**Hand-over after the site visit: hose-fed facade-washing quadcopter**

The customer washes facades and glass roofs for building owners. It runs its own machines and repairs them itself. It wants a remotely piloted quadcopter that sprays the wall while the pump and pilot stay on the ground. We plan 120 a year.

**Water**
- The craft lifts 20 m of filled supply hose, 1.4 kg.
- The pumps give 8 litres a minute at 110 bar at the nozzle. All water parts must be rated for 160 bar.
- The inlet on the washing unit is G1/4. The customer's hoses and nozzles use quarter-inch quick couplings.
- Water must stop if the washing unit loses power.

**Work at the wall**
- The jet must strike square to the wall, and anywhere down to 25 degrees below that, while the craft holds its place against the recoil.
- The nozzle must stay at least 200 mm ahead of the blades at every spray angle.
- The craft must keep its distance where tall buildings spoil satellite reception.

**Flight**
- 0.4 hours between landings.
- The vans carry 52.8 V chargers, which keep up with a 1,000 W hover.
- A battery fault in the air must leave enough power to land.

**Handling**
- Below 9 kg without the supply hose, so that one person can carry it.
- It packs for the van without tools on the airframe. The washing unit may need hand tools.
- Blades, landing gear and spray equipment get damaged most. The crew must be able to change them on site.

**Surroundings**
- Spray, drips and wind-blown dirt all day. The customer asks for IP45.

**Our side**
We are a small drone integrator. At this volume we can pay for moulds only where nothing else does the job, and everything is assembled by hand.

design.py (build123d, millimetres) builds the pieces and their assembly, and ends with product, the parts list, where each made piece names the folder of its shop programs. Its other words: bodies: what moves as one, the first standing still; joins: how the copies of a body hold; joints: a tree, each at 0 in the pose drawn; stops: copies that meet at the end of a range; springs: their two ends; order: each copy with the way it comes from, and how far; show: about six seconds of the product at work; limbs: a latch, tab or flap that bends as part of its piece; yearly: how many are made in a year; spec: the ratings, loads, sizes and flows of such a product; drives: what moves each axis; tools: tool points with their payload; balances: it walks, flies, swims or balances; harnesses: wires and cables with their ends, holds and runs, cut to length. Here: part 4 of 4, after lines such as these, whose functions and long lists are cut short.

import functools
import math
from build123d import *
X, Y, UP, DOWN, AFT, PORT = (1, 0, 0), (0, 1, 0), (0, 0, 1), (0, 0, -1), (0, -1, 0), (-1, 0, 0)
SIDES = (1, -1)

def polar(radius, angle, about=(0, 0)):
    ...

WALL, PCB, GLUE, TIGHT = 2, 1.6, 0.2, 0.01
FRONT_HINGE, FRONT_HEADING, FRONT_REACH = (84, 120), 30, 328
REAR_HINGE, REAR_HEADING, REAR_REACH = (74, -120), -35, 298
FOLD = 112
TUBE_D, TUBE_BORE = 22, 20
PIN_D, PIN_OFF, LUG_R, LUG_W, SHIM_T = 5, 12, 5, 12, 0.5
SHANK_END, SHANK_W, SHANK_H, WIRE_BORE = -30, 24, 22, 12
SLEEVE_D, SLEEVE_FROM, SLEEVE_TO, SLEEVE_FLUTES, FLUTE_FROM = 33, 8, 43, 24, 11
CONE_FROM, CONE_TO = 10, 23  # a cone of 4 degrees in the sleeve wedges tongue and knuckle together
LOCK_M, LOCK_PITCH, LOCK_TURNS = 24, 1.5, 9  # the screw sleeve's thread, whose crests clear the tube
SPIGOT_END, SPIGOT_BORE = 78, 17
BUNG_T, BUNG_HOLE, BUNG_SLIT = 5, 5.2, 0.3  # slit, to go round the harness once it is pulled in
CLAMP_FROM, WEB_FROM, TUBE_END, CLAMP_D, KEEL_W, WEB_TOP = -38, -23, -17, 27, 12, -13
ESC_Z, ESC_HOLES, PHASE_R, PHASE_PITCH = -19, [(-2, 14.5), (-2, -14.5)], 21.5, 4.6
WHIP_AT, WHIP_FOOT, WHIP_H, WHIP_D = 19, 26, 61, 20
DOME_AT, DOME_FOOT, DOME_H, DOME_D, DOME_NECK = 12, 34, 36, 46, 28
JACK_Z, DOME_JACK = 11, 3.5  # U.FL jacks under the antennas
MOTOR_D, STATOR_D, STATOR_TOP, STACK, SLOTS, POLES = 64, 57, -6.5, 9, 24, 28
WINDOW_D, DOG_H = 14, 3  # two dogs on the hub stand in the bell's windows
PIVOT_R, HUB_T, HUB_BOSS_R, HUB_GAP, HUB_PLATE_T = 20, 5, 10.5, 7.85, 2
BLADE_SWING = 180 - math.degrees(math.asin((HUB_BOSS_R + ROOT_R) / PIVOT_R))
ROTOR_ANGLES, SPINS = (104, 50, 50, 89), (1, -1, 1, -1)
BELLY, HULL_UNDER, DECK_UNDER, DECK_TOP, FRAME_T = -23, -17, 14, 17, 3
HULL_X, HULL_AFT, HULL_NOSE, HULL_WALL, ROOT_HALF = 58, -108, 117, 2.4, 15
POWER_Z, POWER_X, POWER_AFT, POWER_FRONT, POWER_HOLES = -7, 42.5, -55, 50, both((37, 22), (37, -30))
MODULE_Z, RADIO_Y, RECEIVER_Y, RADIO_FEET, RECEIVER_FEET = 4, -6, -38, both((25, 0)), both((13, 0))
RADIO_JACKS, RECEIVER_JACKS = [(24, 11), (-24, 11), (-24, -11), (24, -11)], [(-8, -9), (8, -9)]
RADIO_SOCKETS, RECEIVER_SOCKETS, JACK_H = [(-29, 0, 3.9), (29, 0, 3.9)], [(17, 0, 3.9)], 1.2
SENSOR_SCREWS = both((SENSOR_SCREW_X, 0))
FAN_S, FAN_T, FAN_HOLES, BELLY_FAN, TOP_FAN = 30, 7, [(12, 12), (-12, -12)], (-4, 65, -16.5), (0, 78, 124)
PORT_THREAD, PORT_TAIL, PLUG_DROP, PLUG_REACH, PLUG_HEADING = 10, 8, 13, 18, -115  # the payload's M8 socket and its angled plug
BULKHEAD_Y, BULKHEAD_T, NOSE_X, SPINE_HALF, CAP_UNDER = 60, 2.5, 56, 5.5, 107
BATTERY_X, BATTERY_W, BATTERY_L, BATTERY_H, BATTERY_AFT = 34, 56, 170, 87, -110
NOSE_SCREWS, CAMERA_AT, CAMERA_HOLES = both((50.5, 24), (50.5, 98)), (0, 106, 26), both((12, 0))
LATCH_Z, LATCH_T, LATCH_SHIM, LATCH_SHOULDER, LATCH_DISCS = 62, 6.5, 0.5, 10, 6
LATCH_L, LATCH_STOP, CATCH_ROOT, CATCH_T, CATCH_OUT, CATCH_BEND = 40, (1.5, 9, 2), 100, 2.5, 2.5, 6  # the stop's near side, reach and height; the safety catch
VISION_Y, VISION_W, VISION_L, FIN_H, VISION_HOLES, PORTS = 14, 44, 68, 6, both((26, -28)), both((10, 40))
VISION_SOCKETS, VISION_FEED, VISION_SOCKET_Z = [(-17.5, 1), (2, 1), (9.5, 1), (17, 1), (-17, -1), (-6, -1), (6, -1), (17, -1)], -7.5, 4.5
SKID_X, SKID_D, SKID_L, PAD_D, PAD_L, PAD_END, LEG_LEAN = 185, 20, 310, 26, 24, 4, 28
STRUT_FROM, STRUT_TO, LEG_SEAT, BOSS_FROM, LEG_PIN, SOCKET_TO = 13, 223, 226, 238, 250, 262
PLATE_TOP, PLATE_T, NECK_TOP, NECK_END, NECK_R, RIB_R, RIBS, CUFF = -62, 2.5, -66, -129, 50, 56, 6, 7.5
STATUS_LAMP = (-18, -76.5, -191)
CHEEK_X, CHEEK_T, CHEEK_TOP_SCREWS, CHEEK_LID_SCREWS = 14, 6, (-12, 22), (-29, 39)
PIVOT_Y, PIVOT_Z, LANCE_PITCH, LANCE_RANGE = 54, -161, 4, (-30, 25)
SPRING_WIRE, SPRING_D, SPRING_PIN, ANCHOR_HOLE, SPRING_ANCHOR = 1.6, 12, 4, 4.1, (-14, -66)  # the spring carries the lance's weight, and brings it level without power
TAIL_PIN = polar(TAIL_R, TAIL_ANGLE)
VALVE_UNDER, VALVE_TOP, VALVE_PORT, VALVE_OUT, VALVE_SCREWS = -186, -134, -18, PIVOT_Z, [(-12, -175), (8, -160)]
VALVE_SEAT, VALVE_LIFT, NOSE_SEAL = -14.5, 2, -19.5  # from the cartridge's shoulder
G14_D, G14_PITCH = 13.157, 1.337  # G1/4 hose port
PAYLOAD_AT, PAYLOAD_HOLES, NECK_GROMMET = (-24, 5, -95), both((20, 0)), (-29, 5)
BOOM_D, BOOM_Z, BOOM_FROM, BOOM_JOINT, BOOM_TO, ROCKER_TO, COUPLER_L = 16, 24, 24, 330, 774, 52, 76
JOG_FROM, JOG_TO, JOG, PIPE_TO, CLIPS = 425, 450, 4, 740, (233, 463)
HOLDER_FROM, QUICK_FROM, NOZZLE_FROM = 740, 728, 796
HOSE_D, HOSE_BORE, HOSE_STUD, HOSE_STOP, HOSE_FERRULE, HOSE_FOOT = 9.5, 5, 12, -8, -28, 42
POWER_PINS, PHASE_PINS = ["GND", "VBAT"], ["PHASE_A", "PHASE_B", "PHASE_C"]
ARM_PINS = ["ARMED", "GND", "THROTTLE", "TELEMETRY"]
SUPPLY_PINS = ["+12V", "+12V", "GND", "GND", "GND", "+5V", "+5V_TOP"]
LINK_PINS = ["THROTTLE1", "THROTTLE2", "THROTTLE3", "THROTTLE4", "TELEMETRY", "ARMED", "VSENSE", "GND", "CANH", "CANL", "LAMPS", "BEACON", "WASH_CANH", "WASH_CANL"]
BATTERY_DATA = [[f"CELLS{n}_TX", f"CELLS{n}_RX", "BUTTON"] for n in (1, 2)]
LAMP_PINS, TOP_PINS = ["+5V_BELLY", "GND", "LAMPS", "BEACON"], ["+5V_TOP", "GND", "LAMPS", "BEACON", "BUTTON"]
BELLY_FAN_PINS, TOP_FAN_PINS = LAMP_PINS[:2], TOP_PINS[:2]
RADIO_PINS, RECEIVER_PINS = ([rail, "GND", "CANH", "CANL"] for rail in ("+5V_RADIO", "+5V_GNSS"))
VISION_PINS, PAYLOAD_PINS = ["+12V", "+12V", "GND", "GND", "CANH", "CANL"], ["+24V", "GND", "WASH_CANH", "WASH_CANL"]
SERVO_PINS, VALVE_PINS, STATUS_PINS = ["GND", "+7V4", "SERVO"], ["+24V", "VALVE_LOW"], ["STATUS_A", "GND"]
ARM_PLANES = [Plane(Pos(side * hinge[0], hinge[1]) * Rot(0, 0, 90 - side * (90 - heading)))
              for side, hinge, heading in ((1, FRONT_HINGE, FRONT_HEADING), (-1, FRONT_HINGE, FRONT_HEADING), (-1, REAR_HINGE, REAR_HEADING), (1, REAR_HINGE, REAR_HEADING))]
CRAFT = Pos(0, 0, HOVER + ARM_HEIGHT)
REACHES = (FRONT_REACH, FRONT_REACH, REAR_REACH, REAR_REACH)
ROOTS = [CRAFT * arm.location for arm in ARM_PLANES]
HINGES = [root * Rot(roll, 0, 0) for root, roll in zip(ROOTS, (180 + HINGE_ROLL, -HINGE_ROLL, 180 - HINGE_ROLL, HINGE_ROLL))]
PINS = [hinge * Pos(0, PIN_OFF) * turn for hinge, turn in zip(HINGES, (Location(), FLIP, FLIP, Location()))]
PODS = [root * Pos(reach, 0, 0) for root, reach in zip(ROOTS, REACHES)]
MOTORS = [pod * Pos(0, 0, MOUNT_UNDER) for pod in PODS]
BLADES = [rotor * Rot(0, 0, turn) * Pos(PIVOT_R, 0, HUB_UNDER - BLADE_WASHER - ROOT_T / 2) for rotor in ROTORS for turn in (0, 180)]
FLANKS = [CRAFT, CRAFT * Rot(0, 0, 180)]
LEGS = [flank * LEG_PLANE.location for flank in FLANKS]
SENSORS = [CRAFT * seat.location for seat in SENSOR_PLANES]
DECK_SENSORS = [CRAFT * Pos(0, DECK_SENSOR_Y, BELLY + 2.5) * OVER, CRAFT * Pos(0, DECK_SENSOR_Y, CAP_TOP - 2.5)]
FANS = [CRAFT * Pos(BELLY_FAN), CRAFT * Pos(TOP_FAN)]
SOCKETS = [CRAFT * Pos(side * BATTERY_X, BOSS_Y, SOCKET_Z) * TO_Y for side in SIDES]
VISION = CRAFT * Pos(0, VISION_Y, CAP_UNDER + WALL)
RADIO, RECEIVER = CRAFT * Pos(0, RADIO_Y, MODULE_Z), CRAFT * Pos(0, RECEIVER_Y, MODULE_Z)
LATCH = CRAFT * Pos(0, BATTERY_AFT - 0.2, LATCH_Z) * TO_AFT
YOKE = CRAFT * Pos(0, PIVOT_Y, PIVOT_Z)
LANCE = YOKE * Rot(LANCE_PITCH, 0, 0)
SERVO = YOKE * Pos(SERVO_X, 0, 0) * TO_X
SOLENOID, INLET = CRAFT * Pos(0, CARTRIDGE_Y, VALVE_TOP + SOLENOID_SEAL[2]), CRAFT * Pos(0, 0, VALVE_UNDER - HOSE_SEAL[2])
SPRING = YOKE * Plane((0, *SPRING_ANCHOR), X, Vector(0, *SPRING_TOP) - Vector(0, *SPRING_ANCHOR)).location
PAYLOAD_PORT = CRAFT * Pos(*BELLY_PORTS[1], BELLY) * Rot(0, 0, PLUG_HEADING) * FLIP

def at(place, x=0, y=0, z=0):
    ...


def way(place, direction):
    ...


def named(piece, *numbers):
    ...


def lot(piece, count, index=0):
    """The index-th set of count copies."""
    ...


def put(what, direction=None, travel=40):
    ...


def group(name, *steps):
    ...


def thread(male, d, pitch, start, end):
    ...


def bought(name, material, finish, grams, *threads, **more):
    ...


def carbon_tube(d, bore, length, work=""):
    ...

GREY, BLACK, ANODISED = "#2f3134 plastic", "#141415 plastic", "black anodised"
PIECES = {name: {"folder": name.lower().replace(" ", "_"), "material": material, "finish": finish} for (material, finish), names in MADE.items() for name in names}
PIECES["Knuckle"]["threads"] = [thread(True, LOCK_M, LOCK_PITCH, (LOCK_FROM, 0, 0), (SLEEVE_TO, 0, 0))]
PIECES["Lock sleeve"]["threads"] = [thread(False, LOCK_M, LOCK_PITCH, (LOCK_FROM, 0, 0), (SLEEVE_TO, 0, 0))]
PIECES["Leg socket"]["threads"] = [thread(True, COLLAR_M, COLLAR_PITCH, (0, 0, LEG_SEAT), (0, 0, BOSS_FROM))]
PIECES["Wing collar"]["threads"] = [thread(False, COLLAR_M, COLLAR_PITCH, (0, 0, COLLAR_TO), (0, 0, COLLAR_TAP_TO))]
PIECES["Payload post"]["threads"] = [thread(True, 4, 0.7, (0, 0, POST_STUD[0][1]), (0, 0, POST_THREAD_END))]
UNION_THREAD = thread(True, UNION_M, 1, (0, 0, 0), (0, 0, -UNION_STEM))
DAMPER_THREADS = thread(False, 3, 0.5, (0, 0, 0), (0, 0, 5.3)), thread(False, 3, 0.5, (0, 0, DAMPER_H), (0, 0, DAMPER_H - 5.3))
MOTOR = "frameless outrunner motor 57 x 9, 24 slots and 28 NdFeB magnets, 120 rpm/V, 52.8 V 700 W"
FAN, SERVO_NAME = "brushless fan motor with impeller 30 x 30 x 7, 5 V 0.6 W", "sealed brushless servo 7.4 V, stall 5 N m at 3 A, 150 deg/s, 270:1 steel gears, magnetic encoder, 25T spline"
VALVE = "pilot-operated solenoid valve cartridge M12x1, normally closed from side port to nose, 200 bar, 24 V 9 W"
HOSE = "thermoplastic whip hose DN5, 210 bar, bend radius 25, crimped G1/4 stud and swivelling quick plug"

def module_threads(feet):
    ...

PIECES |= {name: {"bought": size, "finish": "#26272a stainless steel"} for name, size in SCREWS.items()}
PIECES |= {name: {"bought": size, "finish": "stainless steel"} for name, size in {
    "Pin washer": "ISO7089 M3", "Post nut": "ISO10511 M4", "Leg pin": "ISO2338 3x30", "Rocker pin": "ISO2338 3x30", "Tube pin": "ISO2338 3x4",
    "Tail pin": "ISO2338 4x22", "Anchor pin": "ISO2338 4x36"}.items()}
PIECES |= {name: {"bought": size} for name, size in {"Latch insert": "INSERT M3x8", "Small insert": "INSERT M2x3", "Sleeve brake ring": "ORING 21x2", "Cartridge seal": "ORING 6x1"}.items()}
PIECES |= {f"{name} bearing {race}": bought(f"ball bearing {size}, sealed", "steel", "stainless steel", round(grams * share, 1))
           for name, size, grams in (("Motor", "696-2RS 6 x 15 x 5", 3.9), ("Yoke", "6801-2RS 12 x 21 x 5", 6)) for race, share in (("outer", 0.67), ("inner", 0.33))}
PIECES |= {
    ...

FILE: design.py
    "Front arm tube": carbon_tube(TUBE_D, TUBE_BORE, FRONT_REACH + TUBE_END - SLEEVE_TO, ", cut and drilled"),
    "Rear arm tube": carbon_tube(TUBE_D, TUBE_BORE, REAR_REACH + TUBE_END - SLEEVE_TO, ", cut and drilled"),
    "Leg strut": carbon_tube(TUBE_D, TUBE_BORE, STRUT_TO - STRUT_FROM),
    "Skid tube": carbon_tube(SKID_D, SKID_D - 2, SKID_L),
    "Rear boom tube": carbon_tube(BOOM_D, BOOM_D - 2, BOOM_JOINT - BOOM_FROM),
    "Front boom tube": carbon_tube(BOOM_D, BOOM_D - 2, BOOM_TO - BOOM_JOINT),
    "Battery": bought("flight battery 12S LiPo 52.8 V 5935 mAh 274 Wh in a hard case, with protection board, serial gauge, 60 A fuse, thermistor, and a power switch that closes only onto a pack of like voltage", "lithium cells in PC-ABS V0", "#17181c plastic", 1350),
    "Battery socket": bought("battery blade connector 60 V 60 A with staggered contacts, three signal pins and leads", "PA66 and copper", BLACK, 12),
    "Stator": bought(MOTOR, "copper on silicon steel", "copper", 95),
    "Magnet ring": bought(MOTOR, "steel", "blackened steel", 48),
    "Blade screw": bought("shoulder screw 5 x 10, M4", "stainless steel", "blackened steel", 4, thread(True, 4, 0.7, (0, 0, -2), (0, 0, -HUB_T - DOG_H))),
    "Latch screw": bought("shoulder screw 4 x 10, M3", "stainless steel", "stainless steel", 2.1, thread(True, 3, 0.5, (0, 0, -1.5), (0, 0, -7))),
    "Swivel screw": bought("shoulder screw 4 x 25, M3", "stainless steel", "stainless steel", 3.6, thread(True, 3, 0.5, (0, 0, -1.5), (0, 0, -7))),
    "Swivel seal": {"bought": "ORING 7.5x1.5", "material": "rubber NBR, 90 Shore A"},  # fitted with waterproof grease
    "Link antenna": bought("dipole antenna 2.4 / 5.8 GHz with U.FL jack", "FR4 in PC", BLACK, 3),
    "Satellite antenna": bought("helix GNSS antenna with 2.4 / 5.8 GHz dipole and two U.FL jacks", "polyimide on foam", "copper", 14),
    "Radio": bought("radio link module 2.4 / 5.8 GHz, four U.FL, 5 V 3 W", "FR4 and tinplate", "zinc steel", 22, *module_threads(RADIO_FEET)),
    "Satellite receiver": bought("dual-antenna RTK GNSS receiver module, 5 V 0.6 W", "FR4 and tinplate", "zinc steel", 9, *module_threads(RECEIVER_FEET)),
    "Vision computer": bought("vision processor module with heat sink and two USB-C ports, 12 V 8 W", "aluminium and FR4", "aluminium", 58),
    "Side sensor": bought("stereo camera and infrared range sensor bar, 72 mm base, 5 V 1 W", "PC and glass", "#08080a plastic", 10, *[thread(False, 2, 0.4, (x, 0, 0), (x, 0, -5)) for x, _ in SENSOR_SCREWS]),
    "Deck sensor": bought("stereo camera and infrared range sensor, offset pattern, 72 mm base, 5 V 1 W", "PC and glass", "#08080a plastic", 12),
    "Nose camera": bought("pilot camera module 1080p, 5 V 1 W", "PC and glass", "#08080a plastic", 8),
    "Power button": bought("silicone push-button cap for a 12 mm hole", "silicone", "black rubber", 0.5),
    "Fan frame": bought(FAN, "PBT", BLACK, 4),
    "Fan rotor": bought(FAN, "PBT", BLACK, 2.5),
    "Grommet": bought("rubber grommet for an 8 mm hole, cable 3.5", "rubber EPDM", "black rubber", 0.4),
    "Blind grommet": bought("blind rubber grommet for an 8 mm hole", "rubber EPDM", "black rubber", 0.5),
    "Board spacer": bought("spacer sleeve 6 x 3.2 x 4", "aluminium", "aluminium", 0.2),
    "Servo spacer": bought("spacer sleeve 6 x 3.2 x 12", "aluminium", "aluminium", 0.7),
    "Board damper": bought("rubber buffer mount 8 x 12 M3, two tapped holes", "rubber NR on steel", "black rubber", 1.5, *DAMPER_THREADS),
    "Damper": bought("rubber buffer mount 14 x 12 M3, two tapped holes", "rubber NR on steel", "black rubber", 3.5, *DAMPER_THREADS),
    "Neck band": bought("ratchet boot clamp band 103 x 4", "PA66", BLACK, 2, flexible=True),
    "Servo case": bought(SERVO_NAME, "aluminium", ANODISED, 78),
    "Servo output": bought(SERVO_NAME, "steel", "stainless steel", 2),
    "Solenoid": bought(VALVE, "stainless steel", BLACK, 80, thread(True, 12, 1, (0, 0, 0), (0, 0, -8.5))),
    "Plunger": bought(VALVE, "stainless steel", "stainless steel", 6),
    "Strainer": bought("push-in inlet strainer for G1/4, 12.2 x 5, 0.3 gauze in a rubber rim", "rubber EPDM", "black rubber", 0.4),
    "Union": bought("compression union 6 mm tube, M8x1 male, 250 bar", "stainless steel 316", "stainless steel", 14, UNION_THREAD),
    "Lance union": bought("long compression union 6 mm tube, M8x1 male, 250 bar", "stainless steel 316", "stainless steel", 21, UNION_THREAD),
    "Quick socket": bought("1/4 inch quick coupling socket with ball clip and O-ring, tail to swage on 6 mm tube, 250 bar", "stainless steel", "stainless steel", 48),
    "Hose fitting": bought(HOSE, "stainless steel", "stainless steel", 38, thread(True, G14_D, G14_PITCH, (0, 0, 0), (0, 0, HOSE_STUD))),
    "Hose plug": bought(HOSE, "stainless steel", "stainless steel", 40),
    "Hose": bought(HOSE, "braided TPU", "black rubber", 40, tube=HOSE_D)}

ARMS = ("front right", "front left", "rear left", "rear right")
FORKS = ["Right fork-1", "Left fork-1", "Left fork-2", "Right fork-2"]
TUBES, POD_COVERS = lot("Front arm tube", 2) + lot("Rear arm tube", 2), lot("Front pod cover", 2) + lot("Rear pod cover", 2)
ANTENNAS, RADOMES = lot("Link antenna", 2) + lot("Satellite antenna", 2), lot("Whip housing", 2) + lot("Antenna dome", 2)
BLADE_NAMES = lot("CCW blade", 2) + lot("CW blade", 2) + lot("CCW blade", 2, 1) + lot("CW blade", 2, 1)
UNLOCKED, RUN_OFF, STOWED = 360 * LOCK_TURNS, 360 * math.ceil((SLEEVE_TO - CONE_TO) / LOCK_PITCH), 78

bodies, joins, joints, stops, drives = {"frame": ["Hull-1"]}, [], [], [], []


def ready_to_fold(i):
    """Sleeve run back, rotor across the arm, both blades swung outboard."""
    heading = math.degrees(math.atan2(ARM_PLANES[i].x_dir.Y, ARM_PLANES[i].x_dir.X))
    return {f"{ARMS[i]} lock": UNLOCKED, f"{ARMS[i]} rotor": round(heading + 90 - ROTOR_ANGLES[i]) % 360, f"{ARMS[i]} blade 1": -STOWED, f"{ARMS[i]} blade 2": STOWED}


for i, side in enumerate(ARMS):
    n, arm, sleeve, rotor = i + 1, f"{side} arm", f"{side} sleeve", f"{side} rotor"
    outers, inners, pins = lot("Motor bearing outer", 2, i), lot("Motor bearing inner", 2, i), lot("Tube pin", 2, i)
    bodies[arm] = [*[f"{p}-{n}" for p in ("Knuckle", "Tube bung", "Motor mount", "Clamp screw", "Thermal pad", "Motor board", "Pod lens", "Motor base", "Stator", "Phase bush", "Sleeve brake ring", "Hinge shim", "Pod seal")],
                   TUBES[i], POD_COVERS[i], ANTENNAS[i], RADOMES[i], *outers, *lot("Motor screw", 4, i), *lot("Motor board screw", 2, i), *lot("Pod screw", 2, i), *pins]
    bodies[sleeve] = [f"Lock sleeve-{n}"]
    bodies[rotor] = [*[f"{p}-{n}" for p in ("Motor bell", "Magnet ring", "Motor shaft", "Shaft washer", "Shaft screw", "Wave washer", "Hub", "Hub plate")], *inners,
                     *[copy for p in ("Hub screw", "Blade screw", "Blade washer", "Blade shim", "Blade disc spring") for copy in lot(p, 2, i)]]
    joins += [[TUBES[i], f"Knuckle-{n}", "glue"], [f"Motor mount-{n}", TUBES[i], "clamp"], [f"Tube bung-{n}", TUBES[i], "press"], [f"Fork bung-{n}", FORKS[i], "press"],
              [f"Thermal pad-{n}", f"Motor mount-{n}", "glue"], [f"Pod lens-{n}", POD_COVERS[i], "glue"], [ANTENNAS[i], POD_COVERS[i], "glue"], [RADOMES[i], POD_COVERS[i], "glue"], [f"Stator-{n}", f"Motor base-{n}", "glue"],
              [f"Magnet ring-{n}", f"Motor bell-{n}", "glue"], [f"Motor shaft-{n}", f"Motor bell-{n}", "press"], [f"Phase bush-{n}", f"Motor mount-{n}", "press"],
              *[[b, f"Motor base-{n}", "press"] for b in outers], [pins[0], f"Knuckle-{n}", "press"], [pins[1], f"Motor mount-{n}", "press"],
              [f"Hinge shim-{n}", f"Knuckle-{n}", "glue"], [f"Pod seal-{n}", f"Motor mount-{n}", "glue"]]
    first = {**ready_to_fold(3 - i), f"{ARMS[3 - i]} fold": FOLD if i > 1 else 0}
    joints += [{"name": f"{side} fold", "type": "hinge", "on": "frame", "moves": arm, "at": at(HINGES[i], 0, PIN_OFF), "axis": way(HINGES[i], UP), "range": [0, FOLD], "after": {**first, **ready_to_fold(i)},
                "holds_by": [f"Lock sleeve-{n}", FORKS[i]]},  # open; folded, the hinge's friction of 1.35 N m holds the arm
               {"name": f"{side} lock", "type": "screw", "on": arm, "moves": sleeve, "at": at(ROOTS[i]), "axis": way(ROOTS[i], X), "pitch": LOCK_PITCH, "range": [0, RUN_OFF],
                "comes_out": True, "holds_by": [f"Sleeve brake ring-{n}", f"Lock sleeve-{n}"]},  # off its thread the sleeve stays captive on the tube
               {"name": rotor, "type": "hinge", "on": arm, "moves": rotor, "at": at(MOTORS[i]), "axis": [0, 0, 1]}]
    stops += [{"joint": f"{side} fold", "at": end, "between": [f"Knuckle-{n}", FORKS[i]]} for end in (0, FOLD)] + [{"joint": f"{side} lock", "at": 0, "between": [f"Lock sleeve-{n}", f"Knuckle-{n}"]}]
    drives.append({"joint": rotor, "by": [f"Stator-{n}", f"Magnet ring-{n}"], "rated": 0.65, "peak": 1.2, "speed": 28200})
    for k in (0, 1):
        blade = f"{side} blade {k + 1}"
        bodies[blade] = [BLADE_NAMES[2 * i + k]]
        joints.append({"name": blade, "type": "hinge", "on": rotor, "moves": blade, "at": at(BLADES[2 * i + k]), "axis": [0, 0, 1], "range": [-round(BLADE_SWING, 1), round(BLADE_SWING, 1)],
                       "holds_by": [f"Blade washer-{2 * i + k + 1}", BLADE_NAMES[2 * i + k]]})  # pressed by the disc spring; in flight the blade's own pull holds it straight

for i, (side, place) in enumerate((("right", "belly"), ("left", "top"))):
    bodies[f"{side} battery"], bodies[f"{place} fan"] = [f"Battery-{i + 1}"], [f"Fan rotor-{i + 1}"]
    joints += [{"name": f"{side} battery", "type": "slide", "on": "frame", "moves": f"{side} battery", "at": at(CRAFT, SIDES[i] * BATTERY_X, 0, DECK_TOP), "axis": list(AFT), "range": [0, BATTERY_L + 10],
                "after": {"safety catch": CATCH_BEND, "latch": 90}, "comes_out": True},
               {"name": f"{place} fan", "type": "hinge", "on": "frame", "moves": f"{place} fan", "at": at(FANS[i]), "axis": [0, 0, 1]}]
    drives.append({"joint": f"{place} fan", "by": [f"Fan frame-{i + 1}", f"Fan rotor-{i + 1}"], "rated": 0.0003, "peak": 0.0006, "speed": 51000})

bodies["latch"], bodies["plunger"] = ["Latch-1"], ["Plunger-1"]
bodies["lance"] = [*[f"{p}-1" for p in ("Trunnion", "Trunnion plug", "Plug seal", "Servo output", "Rocker", "Rocker pin", "Water line", "Rear boom tube", "Front boom tube", "Boom coupler", "Rear clip", "Front clip", "Tip holder",
                                        "Quick socket", "Nozzle", "Nozzle cap", "Lance union", "Tail pin", "Boom screw")], "Union seal-3", *lot("Swivel seal", 2), *lot("Yoke bearing inner", 2)]
joints += [{"name": "latch", "type": "hinge", "on": "frame", "moves": "latch", "at": at(LATCH), "axis": list(Y), "range": [0, 90], "after": {"safety catch": CATCH_BEND}, "holds_by": ["Latch shim-1", "Latch-1"]},
           {"name": "lance pitch", "type": "hinge", "on": "frame", "moves": "lance", "at": at(YOKE), "axis": list(X), "range": list(LANCE_RANGE)},
           {"name": "spray valve", "type": "slide", "on": "frame", "moves": "plunger", "at": at(CRAFT, z=VALVE_TOP), "axis": list(UP), "range": [-VALVE_LIFT, 0]}]
stops += [{"joint": "spray valve", "at": end, "between": ["Plunger-1", "Solenoid-1"]} for end in (-VALVE_LIFT, 0)] + [{"joint": "latch", "at": end, "between": ["Latch-1", "Deck-1"]} for end in (0, 90)]
limbs = [{"name": "safety catch", "of": "Deck-1", "box": [[-SPINE_HALF - 0.5, BATTERY_AFT - CATCH_OUT - 0.5, LATCH_Z + SPINE_HALF], [SPINE_HALF + 0.5, HULL_AFT + CATCH_T + 0.5, CATCH_ROOT]],
          "at": at(CRAFT, 0, HULL_AFT + CATCH_T / 2, CATCH_ROOT), "axis": list(X), "range": [0, CATCH_BEND]}]
springs = [{"copy": "Lance spring-1", "from": ["frame", at(YOKE, 0, *SPRING_ANCHOR)], "to": ["lance", at(LANCE, 0, *TAIL_PIN)]}]
drives += [{"joint": "lance pitch", "by": ["Servo case-1", "Servo output-1"], "rated": 1.7, "peak": 5, "speed": 60},
           {"joint": "spray valve", "by": ["Solenoid-1", "Plunger-1"], "rated": 8, "peak": 12, "speed": 100}]
joins += [*[[p, "Belly cover-1", "glue"] for p in lot("Lamp lens", 2) + lot("Vent mesh", 2) + lot("Drain gauze", 13) + ["Beacon lens-1", "Belly mesh-1"]], *[[p, "Nose cover-1", "glue"] for p in lot("Nose gasket", 2)],
          *[[p, "Cap tray-1", "glue"] for p in ("Cap gasket-1", *lot("Vent mesh", 2, 1), *named("Drain gauze", *range(14, 20)))], *[[f"Foot cap-{k + 1}", f"Spider-{k % 2 + 1}", "press"] for k in range(8)],
          *[[p, "Cap lid-1", "glue"] for p in lot("Lamp lens", 2, 1) + ["Vent mesh-5", "Beacon lens-2"]], ["Status lamp-1", "Module housing-1", "glue"],
          *[[p, "Cap lid-1", "press"] for p in lot("Port plug", 2)], ["Power button-1", "Cap lid-1", "snap"], ["Blind grommet-1", "Belly cover-1", "snap"],
          ["Grommet-1", "Neck cap-1", "snap"], *[[band, "Ribbed neck-1", "clamp"] for band in lot("Neck band", 2)],
          ["Latch insert-1", "Deck-1", "press"], *[[f"Small insert-{n}", "Belly cover-1" if n < 5 else "Cap tray-1", "press"] for n in range(1, 7)],  # melted in
          ["Yoke bearing outer-1", "Right cheek-1", "press"], ["Yoke bearing outer-2", "Left cheek-1", "press"],
          ["Rocker pin-1", "Rocker-1", "press"], ["Rocker pin-1", "Trunnion-1", "press"], ["Tail pin-1", "Rocker-1", "press"], ["Stop sleeve-1", "Stop pin-1", "press"], ["Strainer-1", "Valve block-1", "press"],
          ["Servo output-1", "Trunnion-1", "press"],  # a spline, pushed in by hand
          ["Union-1", "Riser-1", "crimp"], ["Union-2", "Riser-1", "crimp"], ["Lance union-1", "Water line-1", "crimp"],  # the nut closes a cutting ring on the tube and can be undone
          ["Quick socket-1", "Nozzle-1", "clamp"],  # the socket's balls catch in the nozzle's groove
          ["Quick socket-1", "Water line-1", "crimp"], ["Hose fitting-1", "Hose-1", "crimp"], ["Hose plug-1", "Hose-1", "crimp"], ["Rocker-1", "Rear boom tube-1", "clamp"],
          ["Rear clip-1", "Water line-1", "snap"], ["Front clip-1", "Water line-1", "snap"], ["Nozzle cap-1", "Nozzle-1", "press"],
          *[[p, "Rear boom tube-1", "glue"] for p in ("Rear clip-1", "Boom coupler-1")], *[[p, "Front boom tube-1", "glue"] for p in ("Boom coupler-1", "Front clip-1", "Tip holder-1")]]
for i, n in enumerate((1, 2)):
    joins += [[f"Leg socket-{n}", f"Leg mount-{n}", "glue"], [f"Leg pin-{n}", f"Leg socket-{n}", "press"], [f"Leg plug-{n}", f"Leg strut-{n}", "glue"], [f"Skid tee-{n}", f"Leg strut-{n}", "glue"],
              [f"Skid tee-{n}", f"Skid tube-{n}", "glue"], *[[p, f"Skid tube-{n}", "press"] for p in lot("Skid pad", 2, i)]]


def arm_steps(i):
    """Builds the motor and the arm, and pins the arm into its fork. The harness is drawn through the open bores, and the slit bungs go round it."""
    n, out, pin = i + 1, way(ROOTS[i], X), way(PINS[i], UP)
    bearing = [named("Motor bearing outer", k) + named("Motor bearing inner", k) for k in (2 * n - 1, 2 * n)]
    return [group(f"bell {n}", put(f"Motor bell-{n}"), put(f"Motor shaft-{n}", DOWN), put(f"Magnet ring-{n}", UP)),
            group(f"motor {n}", put(f"Motor base-{n}"), put(bearing[0], UP), put(bearing[1], DOWN), put(f"Stator-{n}", DOWN), put(f"@bell {n}", DOWN),
                  put(f"Wave washer-{n}", UP), put(f"Shaft washer-{n}", UP), put(f"Shaft screw-{n}", UP)),
            group(f"arm {n}", put(f"Knuckle-{n}"), put(f"Hinge shim-{n}", pin), put(f"Sleeve brake ring-{n}", out, 60), put(f"Lock sleeve-{n}", out, 80), put(TUBES[i], out), put(f"Motor mount-{n}", out),
                  put(lot("Tube pin", 2, i), UP), put(f"Clamp screw-{n}", way(ROOTS[i], AFT)), put(f"Pod seal-{n}", UP),
                  put(f"@motor {n}", DOWN), put(lot("Motor screw", 4, i), UP), put(f"Phase bush-{n}", UP), put(f"Thermal pad-{n}", UP)),
            put(f"@arm {n}", out), put(f"Hinge pin-{n}", way(PINS[i], DOWN), 30), put(f"Hinge disc spring-{n}", pin), put(f"Pin washer-{n}", pin), put(f"Pin screw-{n}", pin),
            put(f"Fork bung-{n}", way(ROOTS[i], PORT), 12), put(f"Tube bung-{n}", out), put(f"Motor board-{n}", UP), put(lot("Motor board screw", 2, i), UP)]


def pod_steps(i):
    n, pod_screws = i + 1, lot("Pod screw", 2, i)
    return [group(f"pod cover {n}", put(POD_COVERS[i]), put(f"Pod lens-{n}", way(ROOTS[i], X)), put(ANTENNAS[i], UP), put(RADOMES[i], UP, 70)),
            put(f"@pod cover {n}", UP, 45), put(pod_screws[0], way(ROOTS[i], Y)), put(pod_screws[1], way(ROOTS[i], AFT))]


def propeller_steps(i):
    n = i + 1
    return [group(f"propeller {n}", put(f"Hub-{n}"), put(lot("Blade washer", 2, i), DOWN), put(BLADE_NAMES[2 * i:2 * n], DOWN), put(lot("Blade shim", 2, i), DOWN), put(lot("Blade disc spring", 2, i), DOWN),
                  put(f"Hub plate-{n}", DOWN), put(lot("Blade screw", 2, i), DOWN)),
            put(f"@propeller {n}", DOWN), put(lot("Hub screw", 2, i), DOWN)]


def leg_steps(i):
    n, down, up, out = i + 1, way(LEGS[i], DOWN), way(LEGS[i], UP), way(FLANKS[i], X)
    return [group(f"leg mount {n}", put(f"Leg mount-{n}"), put(f"Leg socket-{n}", down), put(f"Leg pin-{n}", Y)), put(f"@leg mount {n}", out),
            put(lot("Leg sleeve", 2, i), out), put(lot("Leg washer", 2, i), out), put(lot("Leg screw", 2, i), out),
            group(f"leg {n}", put(f"Skid tee-{n}"), put(f"Skid tube-{n}", Y, 180), put(f"Skid pad-{2 * n - 1}", way(LEGS[i], Y)), put(f"Skid pad-{2 * n}", way(LEGS[i], AFT)),
                  put(f"Leg strut-{n}", up), put(f"Wing collar-{n}", up), put(f"Leg plug-{n}", up, 50)), put(f"@leg {n}", down)]


AHEAD, ASTERN = way(LANCE, Y), way(LANCE, AFT)
ORDER = [
    put("Hull-1"), put("Frame plate-1", UP),
    put(FORKS, UP),
    put(lot("Fork screw", 12), DOWN), put(lot("Pillar", 4), UP), put(lot("Pillar screw", 4), DOWN),
    group("belly", put("Belly cover-1"), put(lot("Small insert", 4) + lot("Vent mesh", 2) + lot("Drain gauze", 13) + ["Belly mesh-1"], UP),
          put(lot("Lamp lens", 2) + ["Beacon lens-1", "Hatch-1", "Payload socket-1", "Blind grommet-1"], DOWN), put(lot("Hatch screw", 2), DOWN), put(["Socket nut-1", "Lamp board-1", "Deck sensor-1"], UP),
          put(["Fan frame-1", "Fan rotor-1"], UP), put(lot("Lamp board screw", 2) + lot("Deck sensor screw", 2) + lot("Fan screw", 2), UP)),
    put("@belly", DOWN), put(lot("Belly screw", 8), DOWN),
    group("core", put("Power board-1"), put(["Radio-1", "Satellite receiver-1"], UP), put(lot("Module screw", 4), DOWN)),
    put(lot("Board spacer", 4), UP), put("@core", UP), put(lot("Power board screw", 4), UP),
    *[step for i in range(4) for step in arm_steps(i) + pod_steps(i)],
    put(lot("Payload post", 4), DOWN), put(lot("Post screw", 4), UP),

    put("Frame plate-2", UP), put(lot("Fork screw", 12, 1) + lot("Pillar screw", 4, 1), UP),
    group("deck", put("Deck-1"), put("Latch insert-1", AFT), put(lot("Board damper", 4), Y), put(lot("Bulkhead screw", 4), AFT),
          put("Flight board-1", Y), put(lot("Flight board screw", 4), Y), put("Nose camera-1", UP), put(lot("Camera screw", 2), UP)),
    put("@deck", UP, 45), put(lot("Deck screw", 8), UP), put(lot("Battery socket", 2), Y, 16), put(lot("Socket screw", 4), Y),
    group("cap", put("Cap tray-1"), put(named("Small insert", 5, 6) + lot("Vent mesh", 2, 1) + named("Drain gauze", 14, 15), UP),
          {"put": named("Drain gauze", 16, 17, 18, 19), "path": [[0, 0, 4], [0, -12, 0], [0, 0, 40]]},  # in under the sloping front
          *[step for i, seat in enumerate(SENSORS) for step in ({"put": [f"Side sensor-{i + 1}"], "path": [[(18 if i == 0 else 7) * v for v in way(seat, DOWN)], [0, 0, 30]]}, put(lot("Side sensor screw", 2, i), way(seat, UP)))],
          put("Vision computer-1", UP), put(lot("Vision screw", 2), UP)),
    put("@cap", UP), put(lot("Tray screw", 4), UP), put("Deck sensor-2", UP), put("Air duct-1", UP), put(lot("Duct screw", 2), UP),
    put(["Fan frame-2", "Fan rotor-2"], UP), put(lot("Deck sensor screw", 2, 1) + lot("Fan screw", 2, 1), UP),
    put("Top board-1", UP, 45), put(lot("Top board screw", 4), UP), put("Cap gasket-1", UP),
    group("lid", put("Cap lid-1"), put(lot("Lamp lens", 2, 1) + ["Beacon lens-2"] + lot("Port plug", 2), UP), put(["Power button-1", "Vent mesh-5"], DOWN)),
    put("@lid", UP), put(lot("Cap screw", 4), UP), group("nose", put("Nose cover-1"), put("Nose gasket-1", DOWN), put("Nose gasket-2", UP)), put("@nose", Y, 80), put(lot("Nose screw", 4), AFT),
    *leg_steps(0), *leg_steps(1),
    group("bracket", put("Truss-1"), put(lot("Damper", 8), DOWN), put(lot("Damper screw", 8), UP), put(lot("Spider", 2), DOWN), put(lot("Damper screw", 8, 1), DOWN), put(lot("Foot cap", 8), DOWN)),
    {"put": ["@bracket"], "path": [[0, 0, -2], [0, 200, 0]]}, put(lot("Truss screw", 2), DOWN, 20),
    *[step for i in range(4) for step in propeller_steps(i)],
    put(lot("Battery", 2), AFT, BATTERY_L + 10), put("Latch-1", AFT), put("Latch shim-1", AFT), put("Latch spring-1", AFT), put("Latch screw-1", AFT),

    # The module and the lance are finished and pressure-tested on the bench.
    group("cartridge", put(["Solenoid-1", "Plunger-1"]), put("Cartridge seal-1", DOWN)),
    group("valve", put("Valve block-1"), put("Strainer-1", DOWN), put("Solenoid seal-1", UP), put("@cartridge", UP), put("Union seal-1", AFT), put("Union-1", AFT)),
    group("trunnion", put("Trunnion-1"), put("Plug seal-1", X), put("Trunnion plug-1", X), put("Union seal-3", AHEAD), put("Lance union-1", AHEAD), put("Rocker-1", PORT), put("Rocker pin-1", way(LANCE, DOWN)),
          put("Lance spring-1", way(SPRING, DOWN)), put("Tail pin-1", X)),
    group("right cheek", put("Right cheek-1"), put(["Yoke bearing outer-1", "Yoke bearing inner-1"], PORT)),
    group("swivel", put("Swivel block-1"), put("Union seal-2", AFT), put("Union-2", AFT)),
    group("housing", put("Module housing-1"), put("Status lamp-1", Y, 20)),
    group("module", put("Left cheek-1"), put(["Yoke bearing outer-2", "Yoke bearing inner-2"], X), put(["Stop pin-1", "Anchor pin-1"], X), put("Stop sleeve-1", X), put("@trunnion", X), put("@valve", X),
          put(lot("Valve screw", 2, 1), PORT), put("@right cheek", X), put(lot("Valve screw", 2), X), put(lot("Swivel seal", 2), X), put("@swivel", X), put(lot("Swivel screw", 2), X), put("Riser-1", AFT, 80),
          put(lot("Servo spacer", 4), PORT), put(["Servo case-1", "Servo output-1"], PORT), put(lot("Servo screw", 4), PORT), put("Module lid-1", UP, 80), put(lot("Module lid screw", 4), UP),
          put(named("Board spacer", 5, 6), PORT), put("Payload board-1", PORT), put(lot("Payload board screw", 2), PORT), put("Ribbed neck-1", UP, 70),
          {"put": lot("Neck band", 2), "in_place": "wound"},  # laid round the cuffs and ratcheted shut
          put("Neck cap-1", UP), put("Grommet-1", UP), put("Payload plate-1", UP), put(lot("Yoke screw", 4), UP),
          put("@housing", DOWN, 110), put(lot("Housing screw", 4), DOWN, 60), put("Hose seal-1", DOWN, 60), put(["Hose fitting-1", "Hose-1", "Hose plug-1"], DOWN, 70)),
    group("nozzle", put("Nozzle-1"), put("Nozzle cap-1", AHEAD)),
    group("lance", put("Water line-1"), put("Quick socket-1", AHEAD, 60),  # swaged while the line is bare
          {"put": ["Tip holder-1"], "path": [way(LANCE, move) for move in ((0, -60, 0), (0, 0, -JOG / 2), (0, -PIPE_TO, 0))]}, put(["Rear clip-1", "Front clip-1"], way(LANCE, UP)),
          put("Front boom tube-1", ASTERN, BOOM_TO), {"put": ["Boom coupler-1"], "path": [way(LANCE, move) for move in ((0, -45, 0), (0, 0, 40))]}, put("Rear boom tube-1", ASTERN, BOOM_JOINT), put("@nozzle", AHEAD)),
    put("@module", DOWN), *[{"put": named("Post nut", k + 1, k + 3), "path": [[0, 0, -10], [60 * side, 0, 0]]} for k, side in enumerate(SIDES)],
    {"put": ["Payload plug-1"], "path": [[0, 0, -6], [-32, 0, 0], [0, 0, 10], [-150, 0, 0]]}, put("@lance", AHEAD), put("Boom screw-1", X)]


# ---- Wiring
# Rails: VBAT, 52.8 V, 21 A in hover, straight from two fused batteries in parallel, which take the rotors' braking current back; each lead carries the whole hover current (battery leads).
#   From the power board's converters: 24 V for the module and 12 V, 1.3 A, for computer and cameras, each fused at 2 A; 5 V for the flight board, with radio and receiver behind their own fuses;
#   a second 5 V for the lamps and fans, which can get wet, fused for belly and top. 7.4 V 3 A from the payload board; each motor board makes its own 12 V for the gates.
# Rotor motors, 5 A in hover, limited to 16 A in the windings by a shunt, without brake or encoder: motor board in the pod (phase leads), fed through a 15 A fuse and commanded through the arm harness, which also carries the antennas' coax.
# Lance servo with its encoder, spray valve and status lamp: payload board (their leads), on a CAN bus of its own through the payload socket and lead. The valve shuts without current.
# Belly fan, lamp board, radio and satellite receiver: power board. Top fan, lamps and power button: top board, through the flight board. Cameras and range sensors: vision computer.
# Stop: the pilot's stick command or the power button makes the flight board drop ARMED, which takes the supply from all gate drivers; a resistor holds it low from switching on.
# The power button wakes both batteries. Each reports current, charge, cells and temperature to the flight board (battery data), which arms only when both deliver.
def socket_on(board, ref, **more):
    return {"board": board, "ref": f"J{ref}", **more}


def end_on(copy, by, place, spot, out, row, **more):
    return {"on": copy, "by": by, "at": at(place, *spot), "out": way(place, out), "row": way(place, row), **more}


def held(place, spot, along, **by):
    return {**by, "at": at(place, *spot), "along": way(place, along)}


def taped(copy, spot, along=Y, **more):
    return held(CRAFT, spot, along, by="tape", on=copy, **more)


def led(*via, place=CRAFT):
    """A run: ends and holds, free lengths, and the points that the fitter leads it by."""
    return [at(place, *v) if isinstance(v, tuple) else v for v in via]


def wires(pins, size, amps, a="a", b="b"):
    colours = iter(("yellow", "white", "green", "blue", "orange", "violet", "grey", "brown", "pink") * 2)
    heavy = [net[0] == "+" or net.endswith(("GND", "VBAT", "VALVE_LOW", *PHASE_PINS)) for net in pins]
    return [[net, f"{a}.{k}", f"{b}.{k}", f"{size} " + ("black" if net == "GND" else "red" if net[0] == "+" or net.endswith("VBAT") else next(colours)), amps if power else 0.02]
            for k, (net, power) in enumerate(zip(pins, heavy), 1)]


def lead(name, after, a, b, via, pins, size, amps, cover="twisted", **holds):
    run = led("a", *via, "b")
    return {"name": name, "after": after, "ends": {"a": a, "b": b}, "holds": holds, "runs": [{"via": run, "cover": cover} if cover else run], "wires": wires(pins, size, amps)}


def video_lead(name, after, source, port, via, **holds):
    x, end = VISION_SOCKETS[port]
    socket = end_on("Vision computer-1", "JST SH 4", VISION, (x, end * VISION_L / 2, VISION_SOCKET_Z), (0, end, 0), X, keyed="numbered sleeve and length", **({"after": "@cap"} if after in ("@belly", "@core", "@deck") else {}))
    return {"name": name, "after": after, "ends": {"a": source, "b": socket}, "holds": holds, "runs": [led("a", *via, "b")], "cables": [{"kind": "USB cable", "d": 2, "from": "a", "to": "b", "amps": 0.2}]}


def arm_harness(i):
    n, side, end, pod, board = i + 1, SIDES[i in (1, 2)], SIDES[i > 1], PODS[i], f"Motor board-{i + 1}"
    tip, first, last = TUBE_END - 2 - BUNG_T / 2, SPIGOT_END + 12, REACHES[i] + TUBE_END - 26
    coil = [(first + (last - first) * k / 12, *polar(6.5, 75 * k)) for k in range(13)]  # slack for the fold lies in the tube

    def inboard(*via):
        return led(*[(side * v[0], *v[1:]) if isinstance(v, tuple) else v for v in via])

    def coax(name):
        return {"kind": "coax", "d": 1.13, "from": name, "to": f"{name} antenna"}

    ends = {"power": socket_on("Power board-1", 3 + i), "signal": socket_on("Power board-1", 7 + i, keyed="reaches only its own socket"),
            "feed": socket_on(board, 1, after=board), "command": socket_on(board, 2, after=board),
            "link": end_on("Radio-1", "U.FL", RADIO, (*RADIO_JACKS[i], PCB + JACK_H), UP, X, exit=[0, end, 0]),
            "link antenna": end_on(ANTENNAS[i], "U.FL", pod, (WHIP_AT, 0, JACK_Z) if end > 0 else (DOME_AT, -DOME_JACK, JACK_Z), DOWN, Y, exit=way(pod, PORT), keyed="coloured sleeve")}
    runs = [{"via": led("root", REACHES[i] + 47, *coil, "tip", place=ROOTS[i]), "cover": "braid"}, led("tip", 24, "feed"), led("tip", 24, (-11, 5, -2), "command", place=pod),
            led("tip", 125, (-2, -8, -2), (13, -13, -6), (23, 0, -8), (13, 13, -4), (-2, 10, 2), (-2, 0, 7), "link antenna", place=pod)]
    if end > 0:
        runs += [inboard("power", 65, (19, 76, -2), (32, 90, 0), "root"), inboard("signal", 90, (6, 70, -3), (16, 88, -2), (34, 94, 0), "root"),
                 inboard("link", 125, (24, 22, 8), (22, 50, 5), (22, 76, 4), (34, 90, 3), "root")]
    else:
        ends |= {"satellite": end_on("Satellite receiver-1", "U.FL", RECEIVER, (*RECEIVER_JACKS[i - 2], PCB + JACK_H), UP, X, exit=list(AFT)),
                 "satellite antenna": end_on(ANTENNAS[i], "U.FL", pod, (DOME_AT, DOME_JACK, JACK_Z), DOWN, Y, exit=way(pod, PORT), keyed="coloured sleeve")}
        runs += [inboard("power", 46, (27, -81, -2), (36, -93, 0), "root"), inboard("signal", 68, (13, -70, -3), (22, -86, -2), (36, -95, 0), "root"),
                 inboard("link", 105, (25, -30, 7), (24, -46, 3), (24, -74, 3), (35, -91, 3), "root"), inboard("satellite", 80, (9, -62, 7), (18, -81, 4), (35, -94, 2), "root"),
                 led("tip", 125, (-4, 10, 5), (13, 13, 1), (23, 0, -2), (13, -13, 0), (-4, -10, 4), (-5, 1, 10), "satellite antenna", place=pod)]
    return {"name": f"{ARMS[i].capitalize()} arm", "after": f"Pin screw-{n}", "ends": ends, "runs": runs, "cables": [coax(name) for name in ("link", "satellite") if name in ends],
            "holds": {"root": held(ROOTS[i], (SHANK_END + BUNG_T / 2, 0, 0), X, by=f"Fork bung-{n}", after=f"Fork bung-{n}"), "tip": held(pod, (tip, 0, 0), X, by=f"Tube bung-{n}", after=f"Tube bung-{n}")},
            "wires": wires(["GND", f"ARM{n}>VBAT"], "AWG18 silicone", 7, "power", "feed") + wires([f"{net}{n}>{net}" if net == "THROTTLE" else net for net in ARM_PINS], "AWG28 PTFE", 0.05, "signal", "command")}


NECK = (*NECK_GROMMET, PLATE_TOP - PLATE_T - 1)
HARNESSES = [
    *[arm_harness(i) for i in range(4)],
    *[lead(f"Phase leads {i + 1}", f"Motor board-{i + 1}", end_on(f"Stator-{i + 1}", "lead", MOTORS[i], (PHASE_R, 0, STATOR_TOP + 2), UP, Y, pitch=PHASE_PITCH),
           socket_on(f"Motor board-{i + 1}", 3, out=list(DOWN)), [12.2], PHASE_PINS, "AWG20 silicone", 8, None) for i in range(4)],
    *[lead(f"Battery lead {n}", "Power board screw-1", end_on(f"Battery socket-{n}", "lead", SOCKETS[n - 1], (0, -6, 13.5), AFT, PORT, pitch=5, after="Socket screw-1"), socket_on("Power board-1", n), [43],
           POWER_PINS, "AWG12 silicone", 21, None) for n in (1, 2)],  # plugged in first; the sockets come up through the deck on their leads
    *[lead(f"Battery data {n}", "Socket screw-1", end_on(f"Battery socket-{n}", "lead", SOCKETS[n - 1], (0, 6, 13.5), Y, PORT), socket_on("Flight board-1", 4 + n), [42, (side * 43, 81, 60)],
           BATTERY_DATA[n - 1], "AWG28 PTFE", 0.02) for n, side in enumerate(SIDES, 1)],
    lead("Flight link", "@core", socket_on("Power board-1", 11), socket_on("Flight board-1", 1, after="@deck"), [95, (0, 42, 9), (0, 70, 8), (0, 82, 24)], LINK_PINS, "AWG28 PTFE", 0.05),
    lead("Flight supply", "@core", socket_on("Power board-1", 17), socket_on("Flight board-1", 4, after="@deck"), [95, (18, 42, 9), (15, 70, 9), (15, 82, 24)], SUPPLY_PINS, "AWG26 PTFE", 0.7),
    lead("Vision supply", "@cap", socket_on("Flight board-1", 3), end_on("Vision computer-1", "JST GH 6", VISION, (VISION_FEED, VISION_L / 2, VISION_SOCKET_Z), Y, X), [50, (-22, 79, 115), (-18, 64, 113)],
         VISION_PINS, "AWG28 PTFE", 0.7),
    lead("Top lead", "Top board-1", socket_on("Flight board-1", 2), socket_on("Top board-1", 1), [80, (23, 80, 116), (25, 55, 129)], TOP_PINS, "AWG28 PTFE", 0.5),
    lead("Top fan lead", "Top board-1", end_on("Fan frame-2", "lead", FANS[1], (-FAN_S / 2, -8, 4), PORT, Y), socket_on("Top board-1", 2), [55, (-24, 58, 128)], TOP_FAN_PINS, "AWG28 PTFE", 0.12),

    lead("Lamp lead", "@core", socket_on("Power board-1", 12), socket_on("Lamp board-1", 1), [31, (0, -62, -6), (-6, -66, -13)], LAMP_PINS, "AWG28 PTFE", 0.4),
    lead("Belly fan lead", "@core", end_on("Fan frame-1", "lead", FANS[0], (FAN_S / 2, -7, 3), X, Y), socket_on("Power board-1", 13), [70, (30, 58, -10), (45, 55, -8), (51, 42, -4)], BELLY_FAN_PINS, "AWG28 PTFE", 0.12),
    lead("Radio lead", "Module screw-1", socket_on("Power board-1", 15), end_on("Radio-1", "JST GH 4", RADIO, RADIO_SOCKETS[0], PORT, Y), [60, (-25, 27, 7), (-36, 14, 7), (-42, 1, 7)], RADIO_PINS, "AWG28 PTFE", 0.6),
    lead("Receiver lead", "Module screw-1", socket_on("Power board-1", 16), end_on("Satellite receiver-1", "JST GH 4", RECEIVER, RECEIVER_SOCKETS[0], X, Y), [20], RECEIVER_PINS, "AWG28 PTFE", 0.12),
    lead("Payload socket lead", "@core", socket_on("Power board-1", 14), end_on("Payload socket-1", "lead", PAYLOAD_PORT, (0, 0, -PORT_TAIL), DOWN, X),
         [65, (-51, 40, -3), (-48, 60, -3), (-41, 74, -5)], PAYLOAD_PINS, "AWG24 PTFE", 1),
    lead("Payload lead", "Grommet-1", end_on("Payload socket-1", "M8 4", PAYLOAD_PORT, (PLUG_REACH, 0, PLUG_DROP), X, Y, drawn="Payload plug-1", after="Payload plug-1"),
         socket_on("Payload board-1", 1, fitted_in_place=True, after="Payload board screw-1"), [88, (-42, 50, -35), (-35, 38, -36), (-30, 14, -42), "neck", 13], PAYLOAD_PINS, "AWG24 PTFE", 1, "sleeve",
         neck=held(CRAFT, NECK, DOWN, by="Grommet-1")),
    lead("Servo lead", "Payload board screw-1", socket_on("Payload board-1", 2), end_on("Servo case-1", "lead", SERVO, (-30.3, 0, -21), PORT, Y), [75, (-34, 8, -130), (-50, 6, -150)], SERVO_PINS, "AWG24 PTFE", 1.5),
    lead("Valve lead", "Payload board screw-1", socket_on("Payload board-1", 3), end_on("Solenoid-1", "lead", SOLENOID, (-13, 0, 10), PORT, Y), [24], VALVE_PINS, "AWG26 PTFE", 0.4),
    lead("Status lead", "Payload board screw-1", socket_on("Payload board-1", 4), end_on("Status lamp-1", "solder", CRAFT * Pos(STATUS_LAMP), (0, 5, 0), Y, X, pitch=2.5),
         [55, (-28, -6, -135), "cheek", 148, (-26, -3, -180), (-30, 0, -205), (-48, -14, -222), (-50, -38, -210), (-34, -36, -192), (-19, -52, -191)], STATUS_PINS, "AWG28 PTFE", 0.02, cheek=taped("Left cheek-1", (-CHEEK_X - CHEEK_T - 1, -3, -162), DOWN)),
    video_lead("Front sensor lead", "Vision screw-1", end_on("Side sensor-1", "lead", SENSORS[0], (0, 0, -6), DOWN, X), 1, [79, (1, 100, 113)]),
    video_lead("Rear sensor lead", "Vision screw-1", end_on("Side sensor-2", "lead", SENSORS[1], (6, 0, -6), DOWN, X), 6, [83]),
    *[video_lead(f"{name} sensor lead", "Vision screw-1", end_on(f"Side sensor-{k + 3}", "lead", SENSORS[k + 2], (-side * 41.5, 0, -3), (-side, 0, 0), Y), port, [55, (side * 32, -44, 117)])
      for k, (name, side, port) in enumerate((("Right", 1, 7), ("Left", -1, 4)))],
    video_lead("Top sensor lead", "Deck sensor-2", end_on("Deck sensor-2", "lead", DECK_SENSORS[1], (-6, 0, -6), DOWN, X), 5, [70, (-6, -70, 114)]),
    video_lead("Nose camera lead", "@deck", end_on("Nose camera-1", "lead", CRAFT * Pos(CAMERA_AT), (0, 0, 18), UP, X), 2, [130, (14, 100, 75), (26, 95, 104), (27, 80, 116), (14, 66, 113)]),
    video_lead("Belly sensor lead", "@belly", end_on("Deck sensor-1", "lead", DECK_SENSORS[0], (-15, 6, -5), Y, X), 3,
               [58, (15, -62, -15), "aft", 65.5, "fore", 78, (14, 80, -18), (10, 94, -4), "deck", 148, (18, 95, 60), (32, 94, 100), (32, 80, 116), (21, 64, 114)],
               aft=taped("Belly cover-1", (15, -20, BELLY + 3.2)), fore=taped("Belly cover-1", (15, 45, BELLY + 3.2)), deck=taped("Deck-1", (10, 95.8, DECK_TOP - 1.5), UP, after="@deck")),
    video_lead("Video link", "@core", end_on("Radio-1", "JST SH 4", RADIO, RADIO_SOCKETS[1], X, Y), 0,
               [44, (42, 4, 7), "rail", 89, (14, 40, 9), (8, 62, 7), (3, 86, 5), "deck", 148, (-12, 95, 60), (-30, 94, 100), (-31, 80, 116), (-21, 64, 114)],
               rail=taped("Frame plate-2", (27, POWER_HOLES[0][1], 9.8), (-0.8, 0.6, 0), after="Frame plate-2"), deck=taped("Deck-1", (2, 95.8, DECK_TOP - 1.5), UP, after="@deck"))]


def flying(turns, **more):
    return {**{f"{side} rotor": 360 * turns * spin for side, spin in zip(ARMS, SPINS)}, **{name.replace("_", " "): value for name, value in more.items()}}


product = {
    "name": "Hose-fed facade-washing quadcopter",
    "yearly": 120,
    "pieces": PIECES, "bodies": bodies, "joins": joins, "joints": joints, "stops": stops, "limbs": limbs, "springs": springs, "drives": drives, "order": ORDER, "harnesses": HARNESSES,
    "balances": True,
    "tools": [{"on": "Valve block-1", "at": at(CRAFT, z=VALVE_UNDER), "payload_kg": 1.4},  # 20 m of filled hose
              {"on": "Nozzle-1", "at": at(LANCE, 0, NOZZLE_FROM + 40, JOG), "payload_kg": 0}],
    "show": [{"move": flying(3, spray_valve=-VALVE_LIFT), "seconds": 1, "steady": True}, {"light": True, "move": flying(6, spray_valve=0), "seconds": 1, "steady": True},
             {"move": flying(11, lance_pitch=LANCE_RANGE[0]), "seconds": 1.6, "steady": True}, {"move": flying(17, lance_pitch=LANCE_RANGE[1]), "seconds": 2, "steady": True},
             {"move": flying(20, lance_pitch=0), "seconds": 1, "steady": True}],
    "spec": {"grams": 7650,
             "ip": 45,  # asked for: seams are gasketed or bedded in sealant, vents have mesh, drains have gauze, boards are varnished; the first digit is missed until the payload board has a gasketed box
             "volts": 52.8, "watts": 1000, "run_hours": 0.4, "mates": [["Valve block-1", "G1/4"]],
             "loads": [{"on": "Nozzle-1", "newtons": 25, "way": ASTERN}, *[{"on": f"Motor mount-{n}", "newtons": 41, "way": list(UP), "at": at(MOTORS[n - 1])} for n in (1, 3)],
                       *[{"in": name, "bar": 160} for name in ("Valve block-1", "Riser-1", "Swivel block-1", "Trunnion-1", "Water line-1")]],
             "flows": [{"of": "water", "bar": 160, "in": at(CRAFT, z=VALVE_UNDER + 2), "out": at(LANCE, 0, NOZZLE_FROM + 35, JOG), "open": {"spray valve": 0}, "shut": {"spray valve": -VALVE_LIFT}, "bore": 1.5}]}}
